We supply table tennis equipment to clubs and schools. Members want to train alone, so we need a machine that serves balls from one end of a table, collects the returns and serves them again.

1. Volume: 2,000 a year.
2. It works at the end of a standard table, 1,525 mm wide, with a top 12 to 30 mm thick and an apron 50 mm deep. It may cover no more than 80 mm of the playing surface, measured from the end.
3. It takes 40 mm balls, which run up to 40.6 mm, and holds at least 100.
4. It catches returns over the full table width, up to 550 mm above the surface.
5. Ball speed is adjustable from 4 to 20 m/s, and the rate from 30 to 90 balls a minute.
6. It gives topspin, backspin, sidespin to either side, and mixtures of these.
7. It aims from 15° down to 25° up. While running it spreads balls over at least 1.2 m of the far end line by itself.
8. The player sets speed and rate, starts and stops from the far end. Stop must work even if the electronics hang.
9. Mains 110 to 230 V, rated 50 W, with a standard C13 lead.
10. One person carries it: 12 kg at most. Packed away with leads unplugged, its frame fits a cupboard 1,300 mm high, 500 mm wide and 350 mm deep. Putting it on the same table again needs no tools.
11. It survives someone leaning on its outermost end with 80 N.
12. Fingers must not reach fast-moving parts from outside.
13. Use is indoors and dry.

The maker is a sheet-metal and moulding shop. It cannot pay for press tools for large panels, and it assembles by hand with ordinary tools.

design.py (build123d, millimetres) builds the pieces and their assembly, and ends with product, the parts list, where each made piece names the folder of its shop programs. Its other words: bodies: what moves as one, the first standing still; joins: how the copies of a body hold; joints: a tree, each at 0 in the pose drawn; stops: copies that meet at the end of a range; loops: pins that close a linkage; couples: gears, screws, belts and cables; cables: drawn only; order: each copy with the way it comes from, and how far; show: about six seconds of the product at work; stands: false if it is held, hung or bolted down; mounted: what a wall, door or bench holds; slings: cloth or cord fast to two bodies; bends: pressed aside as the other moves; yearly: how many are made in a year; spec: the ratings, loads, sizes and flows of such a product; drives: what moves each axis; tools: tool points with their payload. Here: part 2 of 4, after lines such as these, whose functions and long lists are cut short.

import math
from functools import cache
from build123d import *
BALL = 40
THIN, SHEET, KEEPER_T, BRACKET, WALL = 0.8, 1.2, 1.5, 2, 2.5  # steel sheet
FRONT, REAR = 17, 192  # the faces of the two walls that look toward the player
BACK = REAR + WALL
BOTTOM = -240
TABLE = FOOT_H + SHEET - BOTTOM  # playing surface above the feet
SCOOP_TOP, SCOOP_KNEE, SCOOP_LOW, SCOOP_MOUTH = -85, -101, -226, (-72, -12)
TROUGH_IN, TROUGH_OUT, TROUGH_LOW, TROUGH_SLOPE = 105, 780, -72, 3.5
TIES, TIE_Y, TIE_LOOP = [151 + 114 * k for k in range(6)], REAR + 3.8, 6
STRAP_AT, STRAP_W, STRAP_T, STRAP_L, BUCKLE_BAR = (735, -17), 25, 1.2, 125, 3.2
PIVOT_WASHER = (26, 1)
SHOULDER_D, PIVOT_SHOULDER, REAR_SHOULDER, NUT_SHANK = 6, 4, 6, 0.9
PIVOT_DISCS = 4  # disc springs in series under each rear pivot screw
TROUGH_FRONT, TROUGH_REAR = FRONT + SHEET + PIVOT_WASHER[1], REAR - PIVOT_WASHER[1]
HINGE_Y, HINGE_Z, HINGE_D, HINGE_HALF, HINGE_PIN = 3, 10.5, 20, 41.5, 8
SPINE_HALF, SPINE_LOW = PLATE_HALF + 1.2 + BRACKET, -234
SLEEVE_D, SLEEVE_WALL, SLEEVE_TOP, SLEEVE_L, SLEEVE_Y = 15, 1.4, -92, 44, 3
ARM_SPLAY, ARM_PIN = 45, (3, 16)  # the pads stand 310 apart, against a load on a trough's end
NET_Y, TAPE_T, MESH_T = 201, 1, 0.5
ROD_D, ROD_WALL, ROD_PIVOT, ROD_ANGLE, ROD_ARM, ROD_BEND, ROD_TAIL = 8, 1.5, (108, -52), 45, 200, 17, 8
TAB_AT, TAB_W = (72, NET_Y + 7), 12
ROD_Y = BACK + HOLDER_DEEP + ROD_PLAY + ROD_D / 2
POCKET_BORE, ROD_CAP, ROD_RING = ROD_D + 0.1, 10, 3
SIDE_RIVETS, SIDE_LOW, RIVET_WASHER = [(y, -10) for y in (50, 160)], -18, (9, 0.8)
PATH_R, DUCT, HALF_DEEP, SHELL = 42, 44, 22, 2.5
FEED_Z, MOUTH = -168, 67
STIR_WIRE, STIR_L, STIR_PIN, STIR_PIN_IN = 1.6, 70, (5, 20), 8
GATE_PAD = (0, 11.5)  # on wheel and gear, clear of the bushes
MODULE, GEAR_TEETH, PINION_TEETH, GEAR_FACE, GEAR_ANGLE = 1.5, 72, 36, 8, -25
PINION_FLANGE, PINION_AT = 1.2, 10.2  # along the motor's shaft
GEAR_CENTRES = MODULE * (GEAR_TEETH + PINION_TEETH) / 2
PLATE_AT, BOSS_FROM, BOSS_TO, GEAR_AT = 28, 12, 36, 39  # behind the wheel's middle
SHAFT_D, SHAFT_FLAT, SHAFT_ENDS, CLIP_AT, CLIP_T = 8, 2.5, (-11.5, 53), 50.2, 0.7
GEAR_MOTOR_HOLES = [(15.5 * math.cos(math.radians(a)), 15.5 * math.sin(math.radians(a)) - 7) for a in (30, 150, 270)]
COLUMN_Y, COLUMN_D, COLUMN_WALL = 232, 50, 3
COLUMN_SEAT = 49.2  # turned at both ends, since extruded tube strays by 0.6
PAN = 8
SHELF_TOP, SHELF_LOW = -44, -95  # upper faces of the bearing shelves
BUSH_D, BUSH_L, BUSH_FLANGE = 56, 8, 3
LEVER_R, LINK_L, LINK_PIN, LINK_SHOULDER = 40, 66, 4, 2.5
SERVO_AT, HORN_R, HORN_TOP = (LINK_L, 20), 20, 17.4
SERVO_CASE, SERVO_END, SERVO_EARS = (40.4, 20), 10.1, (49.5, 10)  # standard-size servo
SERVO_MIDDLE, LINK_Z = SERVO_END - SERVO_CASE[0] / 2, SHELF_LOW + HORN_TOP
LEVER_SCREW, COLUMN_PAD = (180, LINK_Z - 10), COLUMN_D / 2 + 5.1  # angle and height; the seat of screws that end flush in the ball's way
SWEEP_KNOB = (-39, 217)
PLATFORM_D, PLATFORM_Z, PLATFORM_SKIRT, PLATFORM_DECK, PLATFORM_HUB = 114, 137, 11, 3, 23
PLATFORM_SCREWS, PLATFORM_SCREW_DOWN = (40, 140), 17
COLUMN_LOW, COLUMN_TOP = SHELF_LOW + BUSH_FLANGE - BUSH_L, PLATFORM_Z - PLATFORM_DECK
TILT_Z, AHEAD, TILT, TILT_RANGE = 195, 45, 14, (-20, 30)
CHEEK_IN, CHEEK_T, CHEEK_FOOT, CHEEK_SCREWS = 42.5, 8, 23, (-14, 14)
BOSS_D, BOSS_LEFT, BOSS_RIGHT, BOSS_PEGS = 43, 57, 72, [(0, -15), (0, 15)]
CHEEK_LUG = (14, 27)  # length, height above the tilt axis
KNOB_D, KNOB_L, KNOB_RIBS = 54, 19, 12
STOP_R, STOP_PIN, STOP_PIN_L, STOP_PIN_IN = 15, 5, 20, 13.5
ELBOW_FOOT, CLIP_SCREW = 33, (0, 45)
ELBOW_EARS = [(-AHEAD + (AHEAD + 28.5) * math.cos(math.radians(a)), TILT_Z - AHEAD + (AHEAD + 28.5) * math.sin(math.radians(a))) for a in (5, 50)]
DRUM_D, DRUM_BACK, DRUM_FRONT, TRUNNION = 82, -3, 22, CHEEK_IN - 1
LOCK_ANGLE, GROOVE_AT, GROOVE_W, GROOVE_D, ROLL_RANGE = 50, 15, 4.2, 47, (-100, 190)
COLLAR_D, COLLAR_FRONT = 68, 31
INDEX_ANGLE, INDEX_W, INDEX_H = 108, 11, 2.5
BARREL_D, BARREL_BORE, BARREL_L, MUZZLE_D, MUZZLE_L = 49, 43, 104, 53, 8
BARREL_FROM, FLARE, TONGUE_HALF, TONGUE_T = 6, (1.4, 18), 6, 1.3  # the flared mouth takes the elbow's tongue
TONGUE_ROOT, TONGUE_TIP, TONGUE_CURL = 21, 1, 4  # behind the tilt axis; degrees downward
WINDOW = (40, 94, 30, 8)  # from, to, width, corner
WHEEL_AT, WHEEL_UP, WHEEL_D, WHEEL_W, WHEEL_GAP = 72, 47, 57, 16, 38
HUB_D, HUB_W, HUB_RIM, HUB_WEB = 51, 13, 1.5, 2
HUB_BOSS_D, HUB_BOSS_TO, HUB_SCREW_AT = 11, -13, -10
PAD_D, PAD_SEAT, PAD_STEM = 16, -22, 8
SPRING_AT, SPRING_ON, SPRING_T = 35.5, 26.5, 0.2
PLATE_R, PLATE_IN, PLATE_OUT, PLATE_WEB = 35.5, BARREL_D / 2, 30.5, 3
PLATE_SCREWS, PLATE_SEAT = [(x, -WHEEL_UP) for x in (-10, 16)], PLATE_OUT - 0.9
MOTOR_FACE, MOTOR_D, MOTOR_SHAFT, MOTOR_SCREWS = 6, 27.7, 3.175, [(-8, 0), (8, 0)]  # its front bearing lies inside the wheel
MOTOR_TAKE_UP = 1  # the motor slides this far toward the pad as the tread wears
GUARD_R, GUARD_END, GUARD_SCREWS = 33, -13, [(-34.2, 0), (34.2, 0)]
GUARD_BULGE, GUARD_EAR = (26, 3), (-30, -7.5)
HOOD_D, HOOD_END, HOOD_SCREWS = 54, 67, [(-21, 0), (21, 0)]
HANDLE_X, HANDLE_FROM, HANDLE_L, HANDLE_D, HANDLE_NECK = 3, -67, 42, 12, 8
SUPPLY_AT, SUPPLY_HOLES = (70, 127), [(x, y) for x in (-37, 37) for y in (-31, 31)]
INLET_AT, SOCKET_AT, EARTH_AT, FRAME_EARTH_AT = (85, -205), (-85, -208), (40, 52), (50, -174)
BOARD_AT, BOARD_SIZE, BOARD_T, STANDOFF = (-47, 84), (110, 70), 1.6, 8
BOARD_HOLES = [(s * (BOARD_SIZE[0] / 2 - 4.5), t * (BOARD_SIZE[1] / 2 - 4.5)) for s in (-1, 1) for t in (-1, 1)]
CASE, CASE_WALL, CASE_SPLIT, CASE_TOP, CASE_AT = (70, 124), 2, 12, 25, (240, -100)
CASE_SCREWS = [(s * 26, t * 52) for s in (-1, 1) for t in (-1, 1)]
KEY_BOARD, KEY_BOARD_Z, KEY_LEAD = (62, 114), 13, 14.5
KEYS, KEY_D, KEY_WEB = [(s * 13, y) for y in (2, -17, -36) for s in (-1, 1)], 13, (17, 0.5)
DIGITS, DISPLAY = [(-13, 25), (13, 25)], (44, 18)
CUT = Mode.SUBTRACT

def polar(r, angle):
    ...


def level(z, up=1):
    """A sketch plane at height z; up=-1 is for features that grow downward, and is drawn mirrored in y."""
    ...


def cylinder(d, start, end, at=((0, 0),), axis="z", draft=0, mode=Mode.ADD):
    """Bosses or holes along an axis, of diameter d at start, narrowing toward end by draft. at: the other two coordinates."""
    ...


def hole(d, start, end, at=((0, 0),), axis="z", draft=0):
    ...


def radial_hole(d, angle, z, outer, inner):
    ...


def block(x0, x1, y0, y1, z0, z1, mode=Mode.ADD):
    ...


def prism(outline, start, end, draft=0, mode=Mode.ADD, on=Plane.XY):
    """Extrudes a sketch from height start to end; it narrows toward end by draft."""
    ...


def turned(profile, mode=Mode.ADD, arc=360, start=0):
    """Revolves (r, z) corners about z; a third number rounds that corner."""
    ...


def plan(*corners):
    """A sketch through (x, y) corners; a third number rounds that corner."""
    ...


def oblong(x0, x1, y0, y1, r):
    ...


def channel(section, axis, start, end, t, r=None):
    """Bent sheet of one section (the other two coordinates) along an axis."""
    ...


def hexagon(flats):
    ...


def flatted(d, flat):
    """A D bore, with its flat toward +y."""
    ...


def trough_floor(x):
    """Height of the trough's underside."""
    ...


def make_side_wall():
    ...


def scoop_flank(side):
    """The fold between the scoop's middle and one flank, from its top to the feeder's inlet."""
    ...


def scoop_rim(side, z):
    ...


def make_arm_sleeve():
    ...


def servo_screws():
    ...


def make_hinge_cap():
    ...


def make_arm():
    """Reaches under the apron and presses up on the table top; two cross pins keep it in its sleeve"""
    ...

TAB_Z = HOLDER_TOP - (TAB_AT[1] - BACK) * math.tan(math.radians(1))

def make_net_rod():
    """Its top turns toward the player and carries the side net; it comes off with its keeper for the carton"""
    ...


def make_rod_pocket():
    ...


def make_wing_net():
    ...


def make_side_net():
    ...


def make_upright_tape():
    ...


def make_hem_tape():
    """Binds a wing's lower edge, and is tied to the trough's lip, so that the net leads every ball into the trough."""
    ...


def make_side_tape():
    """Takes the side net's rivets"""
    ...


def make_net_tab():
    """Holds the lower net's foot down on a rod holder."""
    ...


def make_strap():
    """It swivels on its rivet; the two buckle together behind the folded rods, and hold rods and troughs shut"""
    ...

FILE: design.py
def spur_gear(teeth, bore, flat, hub_from, hub_to, bore_draft=0):
    """Involute teeth of 20 degrees with 0.4 of backlash in the pair, on a rim, web and hub of even wall."""
    pitch = MODULE * teeth / 2
    base, root, tip = pitch * math.cos(math.radians(20)), pitch - 1.25 * MODULE, pitch + MODULE
    involute = lambda r: math.tan(math.acos(min(base / r, 1))) - math.acos(min(base / r, 1))
    half = lambda r: math.degrees((math.pi * MODULE / 2 - 0.2) / (2 * pitch) + involute(pitch) - involute(r))
    edges = []
    for a in (360 * k / teeth for k in range(teeth)):
        up, down = ([polar(r, a + s * half(r)) for r in (root, pitch, tip)] for s in (-1, 1))
        edges += [Edge.make_three_point_arc(*up), Edge.make_line(up[2], down[2]), Edge.make_three_point_arc(*down[::-1]),
            Edge.make_line(down[0], polar(root, a + 360 / teeth - half(root)))]
    prism(Face(Wire(edges)), 0, GEAR_FACE)
    hole(2 * root - 4.4, GEAR_FACE, 2.5, draft=2)
    cylinder(bore + 6, 2.5, hub_to, draft=1)
    if hub_from < 0:
        cylinder(bore + 6, 0, hub_from)
        cylinder(3.5, 0, hub_from, [GATE_PAD])
    prism(flatted(bore, flat), hub_to, hub_from, bore_draft, CUT)


def make_main_gear():
    with BuildPart() as gear:
        spur_gear(GEAR_TEETH, SHAFT_D + 0.3, SHAFT_FLAT + 0.15, BOSS_TO + 2.2 - GEAR_AT, CLIP_AT - 0.2 - GEAR_AT, 0.55)
    return gear.part


def make_pinion():
    """Its flange runs under the main gear's rim, which keeps it on the motor's shaft."""
    pitch = MODULE * PINION_TEETH
    with BuildPart() as gear:
        spur_gear(PINION_TEETH, 5.94, 2.47, -PINION_FLANGE, GEAR_FACE - PINION_FLANGE)
        turned([(pitch / 2 - 4.5, 0), (pitch / 2 - 4.5, -PINION_FLANGE), (pitch / 2 + MODULE + 0.5, -PINION_FLANGE), (pitch / 2 + MODULE + 0.5, 0)])
    return gear.part


# Column and sweep linkage

COLUMN_SHOULDERS = SHELF_TOP + 5, PLATFORM_Z - PLATFORM_HUB - 1


def make_column():
    r, seat, bore, (low, high) = COLUMN_D / 2, COLUMN_SEAT / 2, COLUMN_D / 2 - COLUMN_WALL, COLUMN_SHOULDERS
    with BuildPart() as column:
        turned([(bore, COLUMN_LOW), (seat - 0.5, COLUMN_LOW), (seat, COLUMN_LOW + 0.5), (seat, low), (r, low + 0.4), (r, high - 0.4), (seat, high), (seat, COLUMN_TOP - 0.5),
            (seat - 0.5, COLUMN_TOP), (bore, COLUMN_TOP)])
        for angle, z in column_taps():
            radial_hole(3, angle, z, COLUMN_D, 10)
    return column.part


def column_taps():
    return [LEVER_SCREW, *((a, PLATFORM_Z - PLATFORM_SCREW_DOWN) for a in PLATFORM_SCREWS)]


def make_column_bush():
    bore, r, body = COLUMN_SEAT / 2 + 0.14, BUSH_D / 2 + 0.03, BUSH_FLANGE - BUSH_L
    with BuildPart() as bush:
        turned([(bore, body + 0.5), (bore + 0.5, body), (r - 0.5, body), (r, body + 1), (r, 0), (r + 3, 0), (r + 3, BUSH_FLANGE), (bore + 0.5, BUSH_FLANGE), (bore, BUSH_FLANGE - 0.5)])
    return bush.part


LEVER_HUB, LEVER_ARM = COLUMN_SEAT / 2 + 3.8, LEVER_SCREW[1]


def make_sweep_lever():
    """Its sleeve stands between the two bushes and holds the column up and down"""
    low, high, bore = SHELF_LOW + BUSH_FLANGE, SHELF_TOP - BRACKET - BUSH_FLANGE - 0.8, COLUMN_SEAT / 2 + 0.15
    with BuildPart() as lever:
        turned([(bore + 0.1, low), (LEVER_HUB - 0.1, low), (LEVER_HUB, LEVER_ARM), (LEVER_HUB - 0.4, high), (bore + 0.4, high), (bore, LEVER_ARM)])
        prism(plan((-15, bore - 3.5), (-5, LEVER_R + 6, 4), (5, LEVER_R + 6, 4), (15, bore - 3.5), (10, bore), (0, bore + 2), (-10, bore)), LEVER_ARM, LEVER_ARM + 3)
        cylinder(9.5, LEVER_ARM + 3, LINK_Z, [(0, LEVER_R)], draft=1)
        for x in (-2.8, 2.8):
            prism(plan((x - 1.1, bore + 2), (x + 1.1, bore + 2), (x + 1.1, LEVER_R - 2), (x - 1.1, LEVER_R - 2)), LEVER_ARM + 3, LINK_Z - 0.5, 1)
        hole(4.06, LINK_Z, LEVER_ARM, [(0, LEVER_R)], draft=0.55)
        cylinder(7, -bore - 1, -COLUMN_PAD, [(0, LEVER_ARM)], "x")
        radial_hole(3.2, *LEVER_SCREW, COLUMN_D, 10)
    return lever.part


def make_sweep_link():
    with BuildPart() as link:
        with BuildSketch():
            SlotCenterPoint((LINK_L / 2, 0), (LINK_L, 0), 11)
        extrude(amount=BRACKET)
        hole(LINK_PIN + 0.2, 0, BRACKET, [(0, 0), (LINK_L, 0)])
    return link.part


def make_sweep_knob():
    with BuildPart() as knob:
        turned([(0, 0), (14, 0), (14, 2), (12.6, 2), (12.3, 18, 0.6), (10.4, 18, 0.6), (10.1, 2), (5.3, 2), (5, 17.5, 0.8), (0, 17.5)])
        hole(7.5, 0, 3, draft=1)
        prism(flatted(5.95, 1.48), 9.7, 15.7, mode=CUT)  # 6 mm D shaft
        hole(6.5, 0, 9.7, draft=0.6)
    return knob.part


# Yoke

def platform_taps():
    return [(-ELBOW_FOOT, 0), (ELBOW_FOOT, 0), CLIP_SCREW]


def cheek_screws():
    return [(s * (CHEEK_IN + CHEEK_T / 2), y) for s in (-1, 1) for y in CHEEK_SCREWS]


PLATFORM_HUB_R, PLATFORM_BORE = COLUMN_SEAT / 2 + 3.8, COLUMN_SEAT + 0.1


def platform_casting():
    r, skirt, deck, hub, bore = PLATFORM_D / 2, -PLATFORM_SKIRT, -PLATFORM_DECK, PLATFORM_HUB_R, COLUMN_SEAT / 2
    with BuildPart() as casting:
        turned([(DUCT / 2, 0), (r - 0.4, 0, 2.5), (r, skirt), (r - 2.2, skirt), (r - 2.7, deck, 0.8), (hub + 0.6, deck, 1), (hub - 0.25, -PLATFORM_HUB),
            (bore - 0.3, -PLATFORM_HUB), (bore - 1.1, deck), (DUCT / 2 + 0.2, deck)])
        cylinder(9.1, deck + 1, -9, platform_taps(), draft=3)
        for angle in PLATFORM_SCREWS:
            prism(Rot(0, 0, angle) * plan((bore + 1, -4), (COLUMN_PAD + 0.4, -4), (COLUMN_PAD + 0.4, 4), (bore + 1, 4)), deck + 1, 2 - PLATFORM_HUB, 1.5)
        block(-9, 9, r - 2, r, skirt, skirt + 1.4)  # gate land
    return casting.part


def make_platform():
    with BuildPart() as platform:
        add(platform_casting())
        hole(PLATFORM_BORE, -PLATFORM_DECK, -PLATFORM_HUB)
        hole(4, 0, -9, platform_taps())
        hole(4.5, 0, -PLATFORM_DECK, cheek_screws())
        for angle in PLATFORM_SCREWS:
            radial_hole(3.2, angle, -PLATFORM_SCREW_DOWN, COLUMN_PAD + 2, 10)
    return platform.part


CHEEK_TAP, STOP_PLAY = 11, 0.4


def stop_arc():
    """First angle and sweep of the slot in which the tilt's stop pin runs."""
    slack = math.degrees(STOP_PLAY / 2 / STOP_R)
    return 180 - TILT_RANGE[1] + slack, TILT_RANGE[1] - TILT_RANGE[0] - 2 * slack


def cheek_blank():
    """Drawn from the right, about the tilt axis: x points away from the player."""
    r, foot = BOSS_D / 2, PLATFORM_Z - TILT_Z
    with BuildPart() as blank:
        with BuildSketch():
            Circle(r)
            add(plan(polar(r, 45), polar(r, 225), (AHEAD - CHEEK_FOOT, foot + 5, 4), (AHEAD - CHEEK_FOOT, foot), (AHEAD + CHEEK_FOOT, foot), (AHEAD + CHEEK_FOOT, foot + 20, 12)))
            add(plan((-4, r - 3), (-1, CHEEK_LUG[1], 1.5), (CHEEK_LUG[0] - 1, CHEEK_LUG[1], 1.5), (CHEEK_LUG[0] + 5, r - 12)))  # lug
        extrude(amount=CHEEK_T)
    return blank.part


def make_cheek():
    foot, taps = PLATFORM_Z - TILT_Z, [(AHEAD + y, CHEEK_T / 2) for y in CHEEK_SCREWS]
    with BuildPart() as cheek:
        add(cheek_blank())
        hole(10, 0, CHEEK_T)
        hole(4, 0, CHEEK_T, BOSS_PEGS)
        with BuildSketch():
            SlotArc(CenterArc((0, 0), STOP_R, *stop_arc()), STOP_PIN + STOP_PLAY)
        extrude(amount=CHEEK_T, mode=CUT)
        hole(4, foot, foot + CHEEK_TAP, taps, "y")
        hole(3.3, foot, foot + CHEEK_TAP + 2, taps, "y")
    return cheek.part


def elbow_tube(r, low):
    """Drawn from the right, about the column's axis."""
    with BuildLine() as path:
        Line((0, low), (0, TILT_Z - AHEAD))
        CenterArc((-AHEAD, TILT_Z - AHEAD), AHEAD, 0, 90)
    return Solid.sweep(Face(Wire.make_circle(r, Plane((0, low, 0), (0, 0, 1), (0, 1, 0)))), path.wire())


def tongue_tube(r):
    """The bend's last stretch, curled down about the tongue's root: it steers the ball under the barrel's lip when the head is down."""
    root = (TONGUE_ROOT - AHEAD, TILT_Z - AHEAD + math.sqrt((AHEAD + DUCT / 2) ** 2 - TONGUE_ROOT ** 2), 0)
    return elbow_tube(r, PLATFORM_Z).rotate(Axis(root, (0, 0, 1)), TONGUE_CURL)


def barrel_swing():
    """The room that the tilt body needs ahead of the elbow."""
    lip = lambda angle: (-AHEAD + 5 + 40 * abs(math.sin(math.radians(angle))), TILT_Z + 40 * math.copysign(math.cos(math.radians(angle)), angle))
    return plan((-AHEAD + 5, TILT_Z), lip(TILT_RANGE[1]), (-80, TILT_Z + 40), (-80, TILT_Z - 40), lip(TILT_RANGE[0]))


def elbow_half(side):
    """The fixed bend behind the tilt axis. Its lips are cut back to pass the barrel, and a tongue leads the ball over the gap"""
    outer = DUCT / 2 + SHELL
    add(elbow_tube(outer, PLATFORM_Z))
    block(-80, 40, PLATFORM_Z - 1, TILT_Z + 40, *sorted((0, -side * 40)), CUT)
    prism(plan((-7, PLATFORM_Z - 3), (7, PLATFORM_Z - 3), (7, PLATFORM_Z + 3.32), (-7, PLATFORM_Z + 3.32)), 0, side * (ELBOW_FOOT + 5), 0.55)  # foot
    block(-8, 8, PLATFORM_Z - 4, PLATFORM_Z, -40, 40, CUT)
    prism(plan((-2.2, side * (ELBOW_FOOT - 2.2), 2.1), (2.2, side * (ELBOW_FOOT - 2.2), 2.1), (2.4, side * 45), (-2.4, side * 45)), -PLATFORM_Z + 1, -PLATFORM_Z - 4, mode=CUT,
        on=Plane.XZ)
    for x, y in ELBOW_EARS:
        outward = math.degrees(math.atan2(y - TILT_Z + AHEAD, x + AHEAD))
        prism(Pos(x, y) * Rot(0, 0, outward) * plan((-10, -3.2), (3.2, -3.2, 3.1), (3.2, 3.2, 3.1), (-10, 3.2)), 0, side * (7.5 if side < 0 else 3), 1)
    add(elbow_tube(DUCT / 2, PLATFORM_Z - 1), mode=CUT)
    prism(barrel_swing(), 0, side * 30, -1, CUT)
    with BuildPart(mode=Mode.PRIVATE) as tongue:
        add(tongue_tube(DUCT / 2 + TONGUE_T))
        add(tongue_tube(DUCT / 2), mode=CUT)
        block(TONGUE_TIP - AHEAD, TONGUE_ROOT - 1 - AHEAD, TILT_Z + 8, TILT_Z + 40, *sorted((0, side * TONGUE_HALF)), Mode.INTERSECT)
    add(tongue.part)
    hole(2.4 if side < 0 else 3.2, 0, side * 8, ELBOW_EARS, draft=0.55)


def make_right_elbow():
    with BuildPart() as elbow:
        elbow_half(1)
    return elbow.part


def make_left_elbow():
    with BuildPart() as elbow:
        elbow_half(-1)
    return elbow.part


def make_left_boss():
    """The knob presses it on the left cheek; it stands on z = 0."""
    r, h = BOSS_D / 2, BOSS_LEFT - CHEEK_IN - CHEEK_T
    with BuildPart() as boss:
        turned([(4.2, h), (r - 0.15, h, 0.5), (r, 0), (r - 2.4, 0), (r - 2.55, h - 3), (10.6, h - 3), (10.5, 0), (8, 0), (7.9, h - 3), (4.2, h - 3)])
    return boss.part


def make_right_boss():
    r, h = BOSS_D / 2, BOSS_RIGHT - CHEEK_IN - CHEEK_T
    with BuildPart() as boss:
        turned([(0, h), (r - 0.9, h, 1.8), (r - 0.85, h - 3), (r - 0.35, h - 3), (r, 0), (r - 2, 0), (r - 2.55, h - 2, 1), (0, h - 2)])
        for x, y in BOSS_PEGS:  # ribs with pegs
            prism(plan((-1.1, y * 0.8), (1.1, y * 0.8), (1.1, y * 1.33), (-1.1, y * 1.33)), h - 2, 0, 0.5)
        cylinder(4.4, h - 2, 0, BOSS_PEGS, draft=0.5)
        cylinder(4.1, 0, -5, BOSS_PEGS, draft=0.55)
    return boss.part


KNOB_SEAT, KNOB_LABEL = 10.5, (46, 1)


def make_tilt_knob():
    r, h, (label, deep) = KNOB_D / 2 - 1.2, KNOB_L, KNOB_LABEL
    with BuildPart() as knob:
        turned([(4.1, h - deep), (label / 2 + 0.1, h - deep), (label / 2 + 0.15, h), (r - 0.3, h, 1.6), (r, 0.4), (r - 2, 0.4), (r - 2.3, h - deep - 2.2, 0.8),
            (9.6, h - deep - 2.2), (9.4, KNOB_SEAT - 2.5), (7.3, KNOB_SEAT - 2.5), (7.1, 0), (4.2, 0), (4.1, KNOB_SEAT)])
        for k in range(KNOB_RIBS):
            cylinder(3.6, 0.4, h - 3, [polar(r - 0.6, 360 * k / KNOB_RIBS)], draft=1)
        prism(hexagon(13.1), h, KNOB_SEAT, 0.55, CUT)  # takes the head of an ISO 4017 M8 bolt
    return knob.part


def make_knob_disc():
    with BuildPart() as disc:
        cylinder(KNOB_LABEL[0], 0, KNOB_LABEL[1])
    return disc.part


def make_friction_washer():
    with BuildPart() as washer:
        cylinder(24, 0, CHEEK_IN - TRUNNION)
        hole(8.4, 0, 1)
    return washer.part


# Tilt body and head: drawn with z along the barrel and y up

STOP_RIB, DRUM_BORE, TRUNNION_TAP = 8, BARREL_D + 0.08, 12.5


def tongue_relief():
    """The ramp in the top of the bore that passes over the elbow's tongue"""
    bore, end = BARREL_D / 2, BARREL_FROM + 3
    return plan((bore - 5, DRUM_BACK - 1), (bore + 3.6, DRUM_BACK - 1), (bore - 1.4, end), (bore - 5, end))


def tilt_body_casting():
    r, bore = DRUM_D / 2, BARREL_D / 2
    with BuildPart() as casting:
        turned([(bore + 2, DRUM_BACK), (r - 0.15, DRUM_BACK), (r, 0), (r - 0.5, DRUM_FRONT, 1), (r - 3, DRUM_FRONT), (r - 3.8, 0, 0.8), (bore + 3.8, 0, 0.8),
            (bore + 3, DRUM_FRONT), (bore - 0.2, DRUM_FRONT), (bore - 1, 0)])
        with BuildPart(mode=Mode.PRIVATE) as trunnion:
            turned([(0, bore + 1), (6.5, bore + 1.8), (6.5, TRUNNION - 4), (12, TRUNNION - 3), (12, TRUNNION), (0, TRUNNION)])
        add([trunnion.part.rotate(Axis.Y, angle) for angle in (90, -90)])
        for angle, width, top in ((LOCK_ANGLE, 8.5, 19), (270, STOP_RIB, DRUM_FRONT - 0.3), (0, 8, 19)):  # ribs
            prism(Rot(0, 0, angle) * plan((bore + 1.5, -width / 2), (r - 1.6, -width / 2), (r - 1.6, width / 2), (bore + 1.5, width / 2)), 0, top, 2)
        for s, d in ((-1, 6.3), (1, 4.6)):
            hole(d, s * TRUNNION, s * (bore + 4), axis="x", draft=2)
        prism(tongue_relief(), -TONGUE_HALF - 2, TONGUE_HALF + 2, mode=CUT, on=Plane.YZ)
        index = lambda out, inner, half, corner: Rot(0, 0, INDEX_ANGLE) * oblong(r - inner, r + out, -half, half, corner)
        prism(index(INDEX_H + 0.8, 3, INDEX_W / 2 + 0.8, 1.5), 0, DRUM_FRONT, 2)  # framed index of the spin scale
        prism(index(INDEX_H - 1.2, 1.5, INDEX_W / 2 - 1.3, 0.8), DRUM_FRONT, DRUM_FRONT - 5, 3, CUT)
        block(-7, 7, -r, 2 - r, -1.5, 0)  # gate land
    return casting.part


def make_tilt_body():
    with BuildPart() as body:
        add(tilt_body_casting())
        hole(8, -TRUNNION, -BARREL_D / 2 + 2, axis="x")
        hole(6, TRUNNION, TRUNNION - TRUNNION_TAP, axis="x")
        hole(5, TRUNNION, TRUNNION - TRUNNION_TAP - 1.6, axis="x")
        hole(STOP_PIN, TRUNNION, TRUNNION - STOP_PIN_IN, [(0, STOP_R)], "x")
        for angle in (LOCK_ANGLE, 270):
            radial_hole(4, angle, GROOVE_AT, DRUM_D, 10)
        turned([(0, DRUM_BACK - 1), (DRUM_BORE / 2, DRUM_BACK - 1), (DRUM_BORE / 2, DRUM_FRONT + 1), (0, DRUM_FRONT + 1)], CUT, start=120)
    return body.part


def barrel_profile():
    r, m, bore, ring = BARREL_D / 2, MUZZLE_D / 2, BARREL_BORE / 2, BARREL_L - MUZZLE_L
    groove = [(r, GROOVE_AT - GROOVE_W / 2), (GROOVE_D / 2, GROOVE_AT - GROOVE_W / 2), (GROOVE_D / 2, GROOVE_AT + GROOVE_W / 2), (r, GROOVE_AT + GROOVE_W / 2)]
    return [(bore + FLARE[0], BARREL_FROM), (r - 0.3, BARREL_FROM), (r, BARREL_FROM + 0.3), *groove, (r, ring - 2), (m, ring), (m, BARREL_L - 1), (m - 1, BARREL_L), (bore + 1, BARREL_L),
        (bore, BARREL_L - 2), (bore, BARREL_FROM + FLARE[1])]


def barrel_taps():
    return [(90, SPRING_AT), *((0, WHEEL_AT - x) for x, _ in PLATE_SCREWS)]


def make_barrel():
    start, end, width, corner = WINDOW
    with BuildPart() as barrel:
        turned(barrel_profile())
        prism(oblong(-width / 2, width / 2, start, end, corner), 0, -MUZZLE_D, mode=CUT, on=Plane.XZ)
        hole(PAD_D, 0, PAD_SEAT, [(0, WHEEL_AT)], "y")
        hole(PAD_STEM, 0, -MUZZLE_D, [(0, WHEEL_AT)], "y")
        for angle, z in barrel_taps():
            radial_hole(3, angle, z, MUZZLE_D, 10)
    return barrel.part


def make_friction_pad():
    """The wheel squeezes the ball against it; its barb snaps through the barrel's floor."""
    top, stem, out = WHEEL_UP - WHEEL_D / 2 - WHEEL_GAP - PAD_SEAT, PAD_STEM / 2, -BARREL_D / 2 - PAD_SEAT
    with BuildPart() as pad:
        turned([(0, top), (PAD_D / 2 - 2.5, top), (PAD_D / 2 - 0.1, 0.5), (PAD_D / 2 - 0.1, 0), (stem, 0), (stem, out), (stem + 0.6, out - 0.1), (stem - 0.8, out - 2.2),
            (0, out - 2.2)])
    return pad.part


def make_spin_collar():
    """Turns with the head and carries the ticks of the spin scale."""
    r, bore, back, front = COLLAR_D / 2, BARREL_D / 2 + 0.18, DRUM_FRONT + 0.2, COLLAR_FRONT
    beside = math.degrees(math.asin((STOP_RIB / 2 - 0.65) / (r - 2)))
    with BuildPart() as collar:
        turned([(bore, back), (bore + 2.2, back), (bore + 2.35, front - 2.2), (r - 2.3, front - 2.2, 1.2), (r - 2.1, back), (r + 3.5, back), (r + 3.5, back + 2),
            (r, back + 2), (r - 0.2, front, 3), (bore + 0.12, front)])
        turned([(r - 2, back - 2.8), (r - 0.1, back - 2.8), (r, back), (r - 2.1, back)], start=270 - ROLL_RANGE[0] + beside,
            arc=360 - ROLL_RANGE[1] + ROLL_RANGE[0] - 2 * beside)  # roll stop
        prism(plan((-4.5, bore - 0.2), (0, bore + 0.2), (4.5, bore - 0.2), (4.5, SPRING_ON + 0.05), (-4.5, SPRING_ON + 0.05)), front - 1, SPRING_AT + 4,
            0.55)  # tab under the check spring
        prism(plan((-1.6, SPRING_AT - 1.6, 1.5), (1.6, SPRING_AT - 1.6, 1.5), (1.7, SPRING_AT + 5), (-1.7, SPRING_AT + 5)), -20, -30, mode=CUT, on=Plane.XZ)
        for k in range(8):
            prism(Rot(0, 0, INDEX_ANGLE + 45 * k) * plan((r + 0.6, -0.4), (r + 4, -0.4), (r + 4, 0.4), (r + 0.6, 0.4)), back + 1.6, back + 2.1, mode=CUT)
    return collar.part


def make_check_spring():
    """Holds the next ball back until the feeder pushes it past"""
    y = SPRING_ON + SPRING_T / 2
    with BuildPart() as spring:
        channel([(y, SPRING_AT - 3.5), (y, SPRING_AT + 5.5), (17.3, SPRING_AT + 14.5), (19, SPRING_AT + 18)], "x", -3.5, 3.5, SPRING_T, 1.5)
        hole(3.2, y - 1, y + 1, [(0, SPRING_AT)], "y")
    return spring.part


# The wheel and its motor: drawn from the right about the wheel's axis, x away from the player

def motor_plate_outline():
    (front, _), (back, _) = PLATE_SCREWS
    with BuildSketch() as outline:
        Circle(PLATE_R)
        add(plan(polar(PLATE_R - 1, 205), (front - 7, -WHEEL_UP + 4), (front - 7, HANDLE_FROM + 4, 5), (back + 7, HANDLE_FROM + 4, 5), (back + 7, -WHEEL_UP + 4),
            polar(PLATE_R - 1, 335)))
        with Locations(*GUARD_SCREWS):
            Circle(4)
    return outline.sketch


HANDLE_TAP = 12


def motor_plate_casting():
    web, (front, y), (back, _) = PLATE_OUT - PLATE_WEB, *PLATE_SCREWS
    with BuildPart() as casting:
        prism(motor_plate_outline(), PLATE_OUT, PLATE_IN, 2)
        hole(2 * PLATE_R - 6, PLATE_IN, web, draft=4)
        turned([(0, MOTOR_FACE - 2.5), (MOTOR_D / 2 + 3.6, MOTOR_FACE - 2.5, 2), (MOTOR_D / 2 + 4.5, web), (0, web)])  # the motor's cup
        hole(MOTOR_D + 2 * MOTOR_TAKE_UP + 2.2, PLATE_OUT, MOTOR_FACE, draft=2)
        for d, x in ((10.3, 0), *((3, at[0]) for at in MOTOR_SCREWS)):
            with BuildSketch(mode=Mode.PRIVATE) as slot:
                with Locations((x, -MOTOR_TAKE_UP / 2)):
                    SlotCenterToCenter(MOTOR_TAKE_UP, d, rotation=90)
            prism(slot.sketch, MOTOR_FACE, MOTOR_FACE - 2.5, 2, CUT)
        hole(6.6, PLATE_OUT, PLATE_SEAT, PLATE_SCREWS, draft=5)
        for x in (front - 3.5, back + 3.5):  # saddle on the barrel
            prism(oblong(x - 1.6, x + 1.6, y - 14, y + 14, 1), PLATE_IN, PLATE_IN - 3.5, 4)
        hole(BARREL_D, -30, 30, [(y, 0)], "x")
        cylinder(HANDLE_D - 1.4, HANDLE_FROM, HANDLE_FROM + HANDLE_TAP + 4, [(HANDLE_X, PLATE_OUT)], "y")
        hole(3.1, HANDLE_FROM, HANDLE_FROM + HANDLE_TAP + 1, [(HANDLE_X, PLATE_OUT)], "y", 1.5)
        block(-3, 3, PLATE_R - 1, PLATE_R, PLATE_OUT - 1.9, PLATE_OUT)  # gate land
    return casting.part


def make_motor_plate():
    with BuildPart() as plate:
        add(motor_plate_casting())
        for d, at in ((3, HOOD_SCREWS), (3.4, PLATE_SCREWS), (2.5, GUARD_SCREWS)):
            hole(d, PLATE_IN - 6, PLATE_OUT, at)
        hole(4, HANDLE_FROM, HANDLE_FROM + HANDLE_TAP, [(HANDLE_X, PLATE_OUT)], "y")
        hole(3.3, HANDLE_FROM, HANDLE_FROM + HANDLE_TAP + 2, [(HANDLE_X, PLATE_OUT)], "y")
    return plate.part


def make_motor_cover():
    r, h = HOOD_D / 2, HOOD_END
    with BuildPart() as cover:
        turned([(0, h), (r - 1.2, h, 1.5), (r - 1.1, h - 5), (r - 0.4, h - 5), (r, PLATE_OUT), (r - 2, PLATE_OUT), (r - 2.8, h - 2, 1), (0, h - 2)])
        cylinder(9.6, h - 2, PLATE_OUT, HOOD_SCREWS, draft=0.55)  # screw wells
        hole(6.6, h, PLATE_OUT + 2, HOOD_SCREWS, draft=0.55)
        hole(3.4, PLATE_OUT, h, HOOD_SCREWS)
        prism(Rot(0, 0, 30) * plan((-2.2, -r - 1), (2.2, -r - 1), (2.2, -r + 3), (-2.2, -r + 3)), PLATE_OUT, PLATE_OUT + 3.5, 2, CUT)  # grips the cable
        with BuildSketch(level(h - 2)):  # vents
            with PolarLocations(17, 8, 22.5):
                SlotOverall(7, 2)
        extrude(amount=2, mode=CUT)
    return cover.part


def make_wheel_guard():
    r, (bulge, high) = GUARD_R, GUARD_BULGE
    with BuildPart() as guard:
        turned([(0, GUARD_END), (r - 0.4, GUARD_END, 1), (r, PLATE_IN), (r - 1.6, PLATE_IN), (r - 2, GUARD_END + 2), (0, GUARD_END + 2)], arc=180)
        cylinder(2 * r - 8, GUARD_END, GUARD_END + 2)
        block(-r, r, -r, -bulge / 2 - 1, GUARD_END, GUARD_END + 2, CUT)
        turned([(0, GUARD_END), (bulge / 2, GUARD_END), (bulge / 2 - 5, GUARD_END - high, 4), (0, GUARD_END - high)])  # over the hub's boss
        turned([(0, GUARD_END + 2), (bulge / 2 - 0.8, GUARD_END + 2), (bulge / 2 - 5.8, GUARD_END + 1.8 - high, 2), (0, GUARD_END + 1.8 - high)], CUT)
        cylinder(8, GUARD_END + 2, GUARD_END, [GUARD_EAR], draft=1)
        for angle in range(24, 180, 22):
            cylinder(3.6, PLATE_IN, GUARD_END + 1.5, [polar(r - 0.5, angle)], draft=0.9)
        add(Solid.make_cone(r - 1.6, r - 2, PLATE_IN - GUARD_END - 2, level(PLATE_IN, -1)), mode=CUT)
        cylinder(5.8, PLATE_IN, GUARD_END, GUARD_SCREWS, draft=0.6)
        hole(1.9, PLATE_IN, PLATE_IN - 11, GUARD_SCREWS, draft=0.55)
    return guard.part


def make_wheel_hub():
    """A light cup that reaches over the motor's nose; its rim bears 17 MPa at 22000 rpm"""
    r, boss, w, bore = HUB_D / 2, HUB_BOSS_D / 2, HUB_W / 2, MOTOR_SHAFT / 2
    with BuildPart() as hub:
        turned([(bore, HUB_BOSS_TO), (boss - 0.4, HUB_BOSS_TO), (boss, HUB_BOSS_TO + 0.4), (boss, -w), (r - 0.4, -w), (r, 0.4 - w), (r, w - 0.4), (r - 0.4, w), (r - HUB_RIM, w),
            (r - HUB_RIM, HUB_WEB - w), (bore, HUB_WEB - w)])
        radial_hole(3, 90, HUB_SCREW_AT, HUB_BOSS_D, -HUB_BOSS_D)
    return hub.part


def make_tyre():
    """A thin tread, bonded to the primed rim and wrapped round its edges. At 22000 rpm it pulls on the bond with 0.5 MPa and grows by less than 0.1."""
    r, w, lip = WHEEL_D / 2, WHEEL_W / 2, HUB_D / 2 - HUB_RIM
    with BuildPart() as tyre:
        turned([(lip, -HUB_W / 2), (lip + 0.1, -w), (r - 0.15, -w, 1), (r, w - 1), (r - 0.6, w), (lip + 0.1, w), (lip, HUB_W / 2), (lip + HUB_RIM / 2, 0)])
        add(make_wheel_hub(), mode=CUT)
    return tyre.part


HANDLE_SEAT = 20


def handle_profile():
    r, neck = HANDLE_D / math.sqrt(3) + 0.1, HANDLE_NECK / 2
    return [(neck, 0), (neck, 12), (r, 22), (r, HANDLE_L - 2.5), (r - 2.5, HANDLE_L)]


def make_handle():
    with BuildPart() as handle:
        turned([(0, 0), *handle_profile(), (0, HANDLE_L)])
        prism(hexagon(HANDLE_D), 0, HANDLE_L, mode=Mode.INTERSECT)
        hole(4.2, 0, HANDLE_L)
        hole(7.5, HANDLE_SEAT, HANDLE_L)
    return handle.part


# Boards and the control box

def bare_board(size, holes):
    prism(oblong(-size[0] / 2, size[0] / 2, -size[1] / 2, size[1] / 2, 3), 0, BOARD_T)
    hole(3.2, 0, BOARD_T, holes)


def make_drive_board():
    with BuildPart() as board:
        bare_board(BOARD_SIZE, BOARD_HOLES)
    return board.part


def make_key_board():
    with BuildPart() as board:
        bare_board(KEY_BOARD, CASE_SCREWS)
    return board.part


def case_outline(inset):
    return oblong(-CASE[0] / 2 + inset, CASE[0] / 2 - inset, -CASE[1] / 2 + inset, CASE[1] / 2 - inset, 8 - inset)


def make_control_base():
    with BuildPart() as base:
        prism(case_outline(0), CASE_SPLIT, 0, 2)
        fillet(base.faces().sort_by(Axis.Z)[0].edges(), 2)
        prism(case_outline(CASE_WALL), CASE_SPLIT, CASE_WALL, 2, CUT)
        cylinder(10, CASE_WALL, KEY_BOARD_Z - 2, CASE_SCREWS, draft=1)
        cylinder(7, KEY_BOARD_Z - 2, KEY_BOARD_Z, CASE_SCREWS)
        cylinder(3, CASE_WALL, KEY_BOARD_Z, [(0, -8)], draft=1)  # under the keys
        hole(6.4, 0, KEY_BOARD_Z - 4, CASE_SCREWS, draft=1)
        hole(3.2, 0, KEY_BOARD_Z, CASE_SCREWS)
        prism(plan((-1.95, CASE_SPLIT - 3.5, 1.9), (1.95, CASE_SPLIT - 3.5, 1.9), (2.5, CASE_SPLIT + 1), (-2.5, CASE_SPLIT + 1)), -CASE[1] / 2 - 1, -CASE[1] / 2 + 4, mode=CUT,
            on=Plane.XZ)  # grips the cable
    return base.part


KEYPAD_T, WINDOW_T, SWITCH_H = 2.4, 1, 5


def make_control_top():
    board, (w, h), y = KEY_BOARD_Z + BOARD_T, DISPLAY, DIGITS[0][1]
    with BuildPart() as top:
        prism(case_outline(0), CASE_SPLIT, CASE_TOP, 2)
        fillet(top.faces().sort_by(Axis.Z)[-1].edges(), 2.5)
        prism(case_outline(CASE_WALL), CASE_SPLIT, CASE_TOP - CASE_WALL, 2, CUT)
        cylinder(6.6, CASE_TOP - CASE_WALL, board, CASE_SCREWS, draft=1)
        hole(2.4, board, CASE_TOP - 1.5, CASE_SCREWS, draft=0.55)
        cylinder(KEY_D + 3.6, CASE_TOP - CASE_WALL, board + KEYPAD_T, KEYS, draft=1)  # wells that hold the keypad down
        hole(KEY_D + 0.8, CASE_TOP, board, KEYS, draft=1)
        prism(oblong(-w / 2, w / 2, y - h / 2, y + h / 2, 2), CASE_TOP - 3, CASE_TOP, mode=CUT)
        prism(oblong(-w / 2 - 3, w / 2 + 3, y - h / 2 - 3, y + h / 2 + 3, 3), CASE_TOP - WINDOW_T, CASE_TOP, mode=CUT)
    return top.part


def make_display_window():
    (w, h) = DISPLAY
    with BuildPart() as window:
        prism(oblong(-w / 2 - 2.8, w / 2 + 2.8, -h / 2 - 2.8, h / 2 + 2.8, 3), 0, WINDOW_T)
    return window.part


def make_keypad():
    """Each key rides on a thin web, 0.2 above a tact switch of 6 x 6 x 5: it clicks within 0.5 of its 1.5 of stroke."""
    (span, web), top = KEY_WEB, CASE_TOP + 1.5 - KEY_BOARD_Z - BOARD_T
    with BuildPart() as pad:
        prism(oblong(-23.5, 23.5, KEYS[-1][1] - 10.5, KEYS[0][1] + 10.5, 6), 0, KEYPAD_T)
        cylinder(KEY_D - 0.2, KEYPAD_T, top, KEYS, draft=2)
        hole(span, 0, KEYPAD_T - web, KEYS, draft=2)
        hole(9.4, 0, SWITCH_H + 0.2, KEYS, draft=2)
    return pad.part

# Bought parts

def cross_head(d, length, head, high, point):
    with BuildPart() as screw:
        turned([(0, -length), (d / 2 - point / 2.4, -length), (d / 2, point - length), (d / 2, 0), (head / 2, 0), (head / 2, high, 0.55 * high), (0, high)])
        for a, b in ((0.26, 0.06), (0.06, 0.26)):
            block(-a * head, a * head, -b * head, b * head, 0.4 * high, high, CUT)
    return screw.part


@cache
def pan_screw(d, length):
    return cross_head(d, length, *{2.5: (5, 2.1), 3: (5.6, 2.4), 4: (8, 3.1)}[d], 0.12 * d)


@cache
def tapping_screw(d, length):
    return cross_head(d, length, *{2.2: (4.2, 1.8), 2.9: (5.5, 2.4), 3.5: (6.6, 2.9)}[d], 0.8 * d)


def socket_screw(d, length, head, high, key, shoulder=(0, 0), crown=0.3):
    """With a shoulder (diameter, length), z = 0 is the shoulder's end."""
    wide, long = shoulder
    with BuildPart() as screw:
        cylinder(d, -length, 0)
        if long:
            cylinder(wide - 0.02, 0, long)
        turned([(0, long), (head / 2, long), (head / 2, long + high, crown), (0, long + high)])
        prism(hexagon(key), long + 0.4 * high, long + high, mode=CUT)
    return screw.part


def set_screw(d, length):
    with BuildPart() as screw:
        turned([(0, -length), (0.38 * d, -length), (d / 2, 0.12 * d - length), (d / 2, 0), (0, 0)])
        prism(hexagon(d / 2), -0.5 * d, 0, mode=CUT)
    return screw.part


def hex_bolt():
    with BuildPart() as bolt:
        cylinder(8, -40, 0)
        prism(hexagon(13), 0, 5.3)
    return bolt.part


def nut(d, flats, high):
    with BuildPart() as part:
        prism(hexagon(flats), 0, high)
        hole(d, 0, high)
    return part.part


@cache
def ring(bore, *steps):
    """Washers, bushes, pins, inserts and rivets: (diameter, from, to) for each step."""
    with BuildPart() as part:
        for d, start, end in steps:
            cylinder(d, start, end)
        if bore:
            hole(bore, -200, 200)
    return part.part


def spring_pin(d, length, wall, taper, slot):
    """ISO 8752, as pressed into its hole."""
    with BuildPart() as pin:
        with Locations((0, 0, -length / 2)):
            Cylinder(d / 2, length)
            chamfer(pin.edges().filter_by(GeomType.CIRCLE), taper, 0.5 * wall)
            Cylinder(d / 2 - wall, length, mode=CUT)
        with Locations((0, -d / 2, -length / 2)):
            Box(slot, d, length, mode=CUT)
    return pin.part


def e_clip():
    with BuildPart() as clip:
        cylinder(12, 0, CLIP_T)
        hole(6, 0, CLIP_T)
        block(-2.6, 2.6, -7, 0, 0, CLIP_T, CUT)
    return clip.part


def thumb_screw():
    with BuildPart() as screw:
        turned([(0, -20), (2, -20), (2, 0), (4, 0), (4, 6), (8, 6), (8, 9.5, 0.5), (0, 9.5)])
        hole(0.9, 6, 9.5, [polar(8.1, 15 * k) for k in range(24)])
    return screw.part


def pressure_pad():
    with BuildPart() as pad:
        turned([(0, -44), (3, -44), (3, -9), (6, -9), (11, -4), (11, 0, 1), (0, 0)])
    return pad.part


def can_motor():
    with BuildPart() as motor:
        turned([(0, 2), (5, 2), (5, 0), (MOTOR_D / 2, 0, 0.9), (MOTOR_D / 2, -32.3), (13.35, -32.3), (13.35, -37.8), (5, -37.8), (5, -40.3), (0, -40.3)])
        hole(MOTOR_SHAFT + 0.04, 2, -30)
        hole(2.5, 0, -6, MOTOR_SCREWS)
        for y in (-9, 9):
            block(-1.4, 1.4, y - 0.2, y + 0.2, -42.8, -37.8)
    return motor.part


def can_motor_shaft():
    with BuildPart() as shaft:
        cylinder(MOTOR_SHAFT - 0.015, -29.9, 19)
        block(-2, 2, 1.2, 2, 12, 19, CUT)
    return shaft.part


def gear_motor():
    with BuildPart() as motor:
        for d, start, end in ((37, 0, -3), (36.4, -3, -23), (37, -23, -24), (34.5, -24, -54.8), (10, -54.8, -57.3)):
            cylinder(d, start, end, [(0, -7)])
        cylinder(12, 0, 6)
        hole(6.06, 6, -6)
        hole(3, 0, -4, GEAR_MOTOR_HOLES)
        for x in (-11, 11):
            block(x - 0.25, x + 0.25, -8.5, -5.5, -60.8, -54.8)
    return motor.part


def gear_motor_shaft():
    with BuildPart() as shaft:
        turned([(0, -5.9), (3, -5.9), (3, 20.5), (2.5, 21), (0, 21)])
        block(-3, 3, 2.5, 4, 9, 21, CUT)
    return shaft.part


def spline(d):
    """The servo's 25 teeth."""
    return plan(*[polar(d / 2 - 0.3 * (k % 2), 7.2 * k) for k in range(50)])


def servo():
    (long, wide), middle = SERVO_CASE, Pos(SERVO_MIDDLE, 0)
    with BuildPart() as case:
        prism(middle * oblong(-long / 2, long / 2, -wide / 2, wide / 2, 1), -26.7, 10)
        prism(middle * oblong(-27.25, 27.25, -wide / 2, wide / 2, 1.6), 0, 2.5)
        cylinder(13, 10, 11.6)
        hole(4.4, 0, 2.5, servo_screws())
        hole(6, 11.6, 4)
    return case.part


def servo_shaft():
    with BuildPart() as shaft:
        cylinder(5.94, 4.1, 11.6)
        prism(spline(5.9), 11.6, HORN_TOP - 2)
        hole(3, HORN_TOP - 2, HORN_TOP - 8)
    return shaft.part


def servo_horn():
    with BuildPart() as horn:
        cylinder(13, 12, HORN_TOP)
        prism(oblong(0, HORN_R + 4.5, -4, 4, 3.9), HORN_TOP - 4, HORN_TOP)
        prism(spline(5.93), 12, HORN_TOP - 2, mode=CUT)
        hole(3.2, 12, HORN_TOP)
        hole(3, 12, HORN_TOP, [(HORN_R, 0)])
    return horn.part


def disc_spring(high):
    """DIN 2093 B 12.5, pressed to this height."""
    with BuildPart() as disc:
        turned([(3.1, high - 0.5), (5.9, 0), (6.25, 0), (6.25, 0.5), (3.45, high), (3.1, high)])
    return disc.part


def cable_tie():
    """Drawn tight, about the trough's lip and the net's hem."""
    back = NET_Y + MESH_T
    with BuildPart() as tie:
        block(-1.25, 1.25, TIE_Y - 0.2, back + 1, -TIE_LOOP - 1, 1)
        block(-1.25, 1.25, TIE_Y + 0.8, back, -TIE_LOOP, 0, CUT)
        block(-2.35, 2.35, back, back + 3.6, -TIE_LOOP + 0.5, -0.5)
    return tie.part


def buckle_frame(length):
    """Either half of a side-release buckle, about the bar that takes its strap."""
    prism(oblong(-15.5, 15.5, -length, BUCKLE_BAR / 2, 2), -4, 4, on=Plane.XZ)
    block(-13, 13, -4, 4, -BUCKLE_BAR / 2 - 3.5, BUCKLE_BAR, CUT)
    cylinder(BUCKLE_BAR, -13, 13, axis="x")


def buckle_socket():
    with BuildPart() as socket:
        buckle_frame(29.4)
        block(-13, 13, -2.6, 2.6, -30, -7, CUT)
        block(-16, 16, -2.6, 2.6, -23.4, -9.5, CUT)
    return socket.part


def buckle_plug():
    with BuildPart() as plug:
        buckle_frame(16.4)
        block(-13, 13, -4, 4, -11.8, -8.3, CUT)
        block(-1.8, 1.8, -2.4, 2.4, -33, -16)
        for s in (-1, 1):
            prism(plan(*[(s * x, z) for x, z in ((10, -16), (12.8, -16), (12.8, -22.6), (15.5, -22.6), (14, -30), (7.5, -37.5), (5.5, -37.5), (10, -30))]), -2.4, 2.4, on=Plane.XZ)
    return plug.part


SUPPLY_TERMINALS = [(41, -33.25 + 9.5 * k, 19.5) for k in range(5)]  # L, N, earth, minus, plus


def power_supply():
    with BuildPart() as supply:
        block(-49.5, 32.5, -41, 41, 0, 30)
        block(-49.5, 49.5, -41, 41, 0, 1.5)
        block(32.5, 47.5, -38.75, 10.25, 0, 17)
        for k in range(6):
            block(32.5, 47.5, -38.75 + 9.5 * k, -37.25 + 9.5 * k, 0, 25)
        cylinder(6.6, 17, 19.5, [p[:2] for p in SUPPLY_TERMINALS])
        block(32.5, 49.5, -38.75, 10.25, 25, 26)  # clip-on terminal cover
        hole(5, 30, 29, [(-36.5 + 8 * i, -28 + 8 * j) for i in range(8) for j in range(8)])
        hole(3, 0, 2, SUPPLY_HOLES)
    return supply.part


INLET_TABS = [(-4, 17.5), (4, 17.5), (0, -11.5)]  # L, N, earth


def mains_inlet():
    with BuildPart() as inlet:
        prism(oblong(-15.5, 15.5, -25.75, 25.75, 2), 0, 3)
        prism(oblong(-13.55, 13.55, -23.55, 23.55, 2.3), 0, -24)
        prism(plan((-12.3, -21.8), (12.3, -21.8), (12.3, -10.2), (7.3, -5.2), (-7.3, -5.2), (-12.3, -10.2)), 3, -13.5, mode=CUT)
        for x, y in ((-7, -15.5), (7, -15.5), (0, -11.5)):
            block(x - 1, x + 1, y - 2, y + 2, -14, 1.5)
        for x, y in INLET_TABS:
            block(x - 0.4, x + 0.4, y - 2.4, y + 2.4, -32, -24)
        block(-11.5, 11.5, -3.2, 3.8, 3, 3.6)  # fuse drawer
        prism(plan((-8.8, 3), (8.8, 3), (8.8, 6.6), (0, 4), (-8.8, 4)), -20.3, -7.7, on=Plane.XZ)  # rocker
        for s in (-1, 1):  # snaps
            prism(plan((s * 13.25, -SHEET - 0.1), (s * 14.4, -SHEET - 0.1), (s * 13.25, -SHEET - 7)), -4, 4, on=Plane.XZ)
    return inlet.part


def inlet_boot():
    """Stretched by 6% over the inlet's body."""
    with BuildPart() as boot:
        prism(oblong(-14.75, 14.75, -24.75, 24.75, 3.5), -9, -42)
        prism(oblong(-12.75, 12.75, -22.75, 22.75, 1.5), -9, -40.8, mode=CUT)
        hole(2.6, -40, -42, INLET_TABS)
    return boot.part


def round_socket():
    with BuildPart() as socket:
        turned([(0, -7.5), (8, -7.5), (8, -2.5), (9.5, -2.5), (9.5, 0), (8, 0), (8, 11.5), (6.6, 11.5), (6.6, 2), (0, 2)])
        cylinder(2, -7.5, -12, [polar(3.8, 54 + 72 * k) for k in range(5)])
    return socket.part


def round_plug():
    with BuildPart() as plug:
        turned([(0, 2.5), (6.5, 2.5), (6.5, 11.5), (8, 11.5), (8, 5), (9.3, 5), (9.3, 14), (7.5, 14), (7.5, 30), (4, 37), (0, 37)])
    return plug.part


def potentiometer():
    with BuildPart() as pot:
        cylinder(16.5, -8.5, 0)
        cylinder(7, 0, 7)
        hole(6.04, 7, -3)
        cylinder(2.4, 0, 1.1, [(7.8, 0)])
        block(6, 9, -1.2, 1.2, -2, 0)
        block(-7.5, 7.5, -12, 0, -3, -1.8)
        for x in (-5, 0, 5):
            block(x - 1, x + 1, -17.5, -12, -2.6, -2.2)
    return pot.part


def potentiometer_shaft():
    with BuildPart() as shaft:
        cylinder(6, -2.9, 20)
        block(-3, 3, 1.5, 3, 10, 20, CUT)
    return shaft.part


def p_clip():
    with BuildPart() as clip:
        cylinder(6.4, -5, 5, [(10, 3.2)], "y")
        block(-5, 10, -5, 5, 0, 2.4)
        hole(4, -5, 5, [(10, 3.2)], "y")
        hole(4.4, 0, 3)
    return clip.part


def ring_terminal():
    with BuildPart() as terminal:
        cylinder(8, 0, 0.8)
        block(0, 10, -1.8, 1.8, 0, 0.8)
        cylinder(4, 8, 17, [(0, 2)], "x")
        hole(4.3, 0, 1)
    return terminal.part


def grommet(size, bore, t):
    return ring(bore, (size, -t, 0), (size + 4, 0, 1.8), (size + 2, -t - 1.8, -t))


def tube_cap():
    r = ROD_D / 2
    with BuildPart() as cap:
        turned([(0, 0), (r - 0.15, 0), (r - 0.15, -ROD_CAP), (r + 1, -ROD_CAP), (r + 1, 1.5, 1.4), (0, 1.5)])
    return cap.part


@cache
def rivet(d, grip):
    with BuildPart() as part:
        cylinder(d, -grip, 0)
        for plane in (level(0), level(-grip, -1)):
            add(Solid.make_sphere(0.94 * d, plane.offset(-0.34 * d)).split(plane))
    return part.part


# Where things stand

FACING, SIDEWAYS = Plane.XZ.location, Plane.YZ.location  # z toward the player; z to the right
BOX = Pos(0, 0, TABLE)
WALL_BACK = BOX * Pos(0, BACK, 0) * FACING
NET = BOX * Pos(0, NET_Y, 0) * FACING
HINGE = BOX * Pos(0, HINGE_Y, HINGE_Z)
FEED = BOX * Pos(-PATH_R, COLUMN_Y, FEED_Z) * FACING
FINGERS = FEED * Rot(0, 0, GEAR_ANGLE)
GEARS = FINGERS * Rot(180, 0, 0)
FEED_MOTOR = GEARS * Pos(GEAR_CENTRES, 0, PLATE_AT) * Rot(0, 0, 90)
PINION = FEED_MOTOR * Rot(0, 0, 180 / PINION_TEETH)
AXIS = BOX * Pos(0, COLUMN_Y, 0)
YOKE = AXIS * Rot(0, 0, PAN)
PLATFORM = YOKE * Pos(0, 0, PLATFORM_Z)
SIDE = YOKE * Pos(0, -AHEAD, TILT_Z) * SIDEWAYS
TILTED = YOKE * Pos(0, -AHEAD, TILT_Z) * Rot(-TILT, 0, 0)
HEAD = TILTED * FACING
WHEEL = TILTED * Pos(0, -WHEEL_AT, WHEEL_UP) * SIDEWAYS
KNOB = SIDE * Pos(0, 0, -BOSS_LEFT) * Rot(180, 0, 0)
SUPPLY = BOX * Pos(*SUPPLY_AT, BOTTOM) * Rot(0, 0, -90)
BOARD = BOX * Pos(*BOARD_AT, BOTTOM - SHEET + STANDOFF)
INLET = BOX * Pos(INLET_AT[0], FRONT, INLET_AT[1]) * FACING
SOCKET = BOX * Pos(SOCKET_AT[0], FRONT + SHEET, SOCKET_AT[1]) * FACING
POT = BOX * Pos(*SWEEP_KNOB, -WALL)
FRAME_EARTH = BOX * Plane((FRAME_EARTH_AT[0], FRONT, FRAME_EARTH_AT[1]), (0, 0, -1), (0, 1, 0)).location
BASE_EARTH = BOX * Pos(*EARTH_AT, BOTTOM - SHEET)
# Each earth wire lies under a nut of its own: the inlet's and the bond on the frame's stud, the bond and the supply's on the base's
EARTHS = [stud * Pos(0, 0, SHEET + z) * Rot(0, 0, a) for stud, z, a in ((FRAME_EARTH, 0, -10), (FRAME_EARTH, 4.9, 60), (BASE_EARTH, 0, 215), (BASE_EARTH, 4.9, -50))]
CONTROL = Pos(*CASE_AT, 0)
HANDS = {"right": 1, "left": -1}
ARMS = {s: BOX * Pos(s * (SPINE_HALF + SLEEVE_D / 2), SLEEVE_Y, SLEEVE_TOP) * Rot(0, 0, s * ARM_SPLAY) for s in (1, -1)}
RODS = {s: BOX * Pos(s * ROD_PIVOT[0], ROD_Y, ROD_PIVOT[1]) * Rot(0, s * (90 - ROD_ANGLE) - 90, 0) for s in (1, -1)}


def horn_angle(pan):
    """The horn's pin lies one link from the lever's."""
    reach = Vector(*polar(LEVER_R, 90 + pan)) - Vector(*SERVO_AT)
    return math.degrees(math.atan2(reach.Y, reach.X) - math.acos((reach.length ** 2 + HORN_R ** 2 - LINK_L ** 2) / (2 * reach.length * HORN_R)))


def sweep_to(pan):
    return round(horn_angle(pan) - horn_angle(PAN), 1)


LEVER_PIN, HORN_PIN = Vector(*polar(LEVER_R, 90 + PAN)), Vector(*SERVO_AT) + Vector(*polar(HORN_R, horn_angle(PAN)))
SERVO, HORN = (AXIS * Pos(*SERVO_AT, SHELF_LOW) * Rot(0, 0, a) for a in (90, horn_angle(PAN)))
LINK = AXIS * Pos(HORN_PIN.X, HORN_PIN.Y, LINK_Z + 0.2) * Rot(0, 0, math.degrees(math.atan2((LEVER_PIN - HORN_PIN).Y, (LEVER_PIN - HORN_PIN).X)))
STRAPS = {s: BOX * Pos(s * STRAP_AT[0], TROUGH_REAR, STRAP_AT[1]) for s in (1, -1)}
TABS = {s: BOX * Pos(s * TAB_AT[0], TAB_AT[1], TAB_Z) * Rot(-1, 0, 0) for s in (1, -1)}
DISC_H = (REAR_SHOULDER + NUT_SHANK - WALL - PIVOT_WASHER[1] - THIN) / PIVOT_DISCS  # 0.85 when free, so the stack presses with 235 N

UP, DOWN, RIGHT, LEFT, FORE, AFT = (0, 0, 1), (0, 0, -1), (1, 0, 0), (-1, 0, 0), (0, -1, 0), (0, 1, 0)


def seat(frame, x, y, z, out=UP):
    """The place of a part whose own z points along out."""
    return frame * Plane((x, y, z), z_dir=out).location


def radial(frame, r, angle, z):
    return seat(frame, *polar(r, angle), z, (*polar(1, angle), 0))


def spot(frame, x=0, y=0, z=0):
    return [round(v, 4) for v in (frame * Pos(x, y, z)).position]


def way(frame, direction=UP):
    return [round(v, 6) for v in (frame * Pos(*direction)).position - frame.position]


HANDLE = seat(WHEEL, HANDLE_X, HANDLE_FROM, PLATE_OUT, FORE)


def heap(places):
    """Balls dropped in turn into the sump and the troughs: each falls until it meets the floor or another ball."""
    r, balls = BALL / 2, []
    slopes = [Face(Wire.make_polygon([*scoop_flank(s), corner])) for s, corner in ((1, scoop_flank(-1)[0]), *((s, scoop_rim(s, SCOOP_KNEE)[0]) for s in (1, -1)))]
    slopes = [(face.center(), face.normal_at() * math.copysign(1, face.normal_at().Z)) for face in slopes]
    for x, y in places:
        heights = [p.Z + (r + THIN / 2 - n.X * (x - p.X) - n.Y * (y - p.Y)) / n.Z for p, n in slopes]
        if abs(x) > TROUGH_IN - r:
            heights = [trough_floor(max(abs(x), TROUGH_IN)) + THIN + math.sqrt(r ** 2 - max(TROUGH_IN - abs(x), 0) ** 2) + 0.04]
        heights += [bz + math.sqrt(BALL ** 2 - (x - bx) ** 2 - (y - by) ** 2) for bx, by, bz in balls if math.hypot(x - bx, y - by) < BALL]
        balls.append((x, y, max(heights)))
    return balls


STORE = heap([
    (57, 66), (-75, 109), (-84, 68), (6, 169), (-42, 135), (2, 131), (33, 160), (-85, 169), (85, 89), (-43, 44), (12, 94), (55, 128), (79, 41), (-3, 169), (-67, 139), (62, 167),
    (-30, 83), (-83, 107), (38, 98), (16, 132), (-25, 126), (85, 132), (44, 83), (-85, 41), (32, 42), (40, 43), (-38, 168), (-4, 103), (-67, 76), (24, 169), (-81, 169), (85, 169),
    (-63, 43), (47, 137), (-43, 113), (-4, 62), (-9, 147), (3, 76), (-23, 42), (-161, 154), (-121, 158), (-171, 115), (-132, 104), (-174, 74), (-135, 63), (-101, 41), (113, 164), (118, 80),
    (32, 128), (-45, 150), (74, 111), (-39, 78), (80, 64), (-18, 120), (-79, 169), (-1, 168), (61, 157), (-73, 118), (-92, 81), (20, 95), (-96, 118), (94, 131), (85, 59), (-39, 157)])
ORANGE = [40, 50, 58, 59, 61, 62, 63]
WHITE_BALLS, ORANGE_BALLS = [p for k, p in enumerate(STORE) if k not in ORANGE], [STORE[k] for k in ORANGE]
STORED = [f"Orange ball-{ORANGE_BALLS.index(p) + 1}" if p in ORANGE_BALLS else f"White ball-{WHITE_BALLS.index(p) + 1}" for p in STORE]

if __name__ == "__main__":
    side_wall, cheek, sleeve, arm, rod, pocket = make_side_wall(), make_cheek(), make_arm_sleeve(), make_arm(), make_net_rod(), make_rod_pocket()
    cap, bush, wing, side_net, tape = make_hinge_cap(), make_column_bush(), make_wing_net(), make_side_net(), make_upright_tape()
    pivot_screw, rear_screw = (socket_screw(5, 6, 10, 2.8, 3, (SHOULDER_D, length), 2) for length in (PIVOT_SHOULDER, REAR_SHOULDER))
    link_screw, disc, tie, washer = socket_screw(3, 4, 7, 3, 2, (LINK_PIN, LINK_SHOULDER)), disc_spring(DISC_H), cable_tie(), ring(3.2, (RIVET_WASHER[0], 0, RIVET_WASHER[1]))
    hem, side_tape, tab, strap, stir_pin = make_hem_tape(), make_side_tape(), make_net_tab(), make_strap(), spring_pin(*STIR_PIN, 1, 1, 0.6)
    net_grip, strap_grip = THIN + MESH_T + TAPE_T + RIVET_WASHER[1], THIN + STRAP_T + RIVET_WASHER[1]
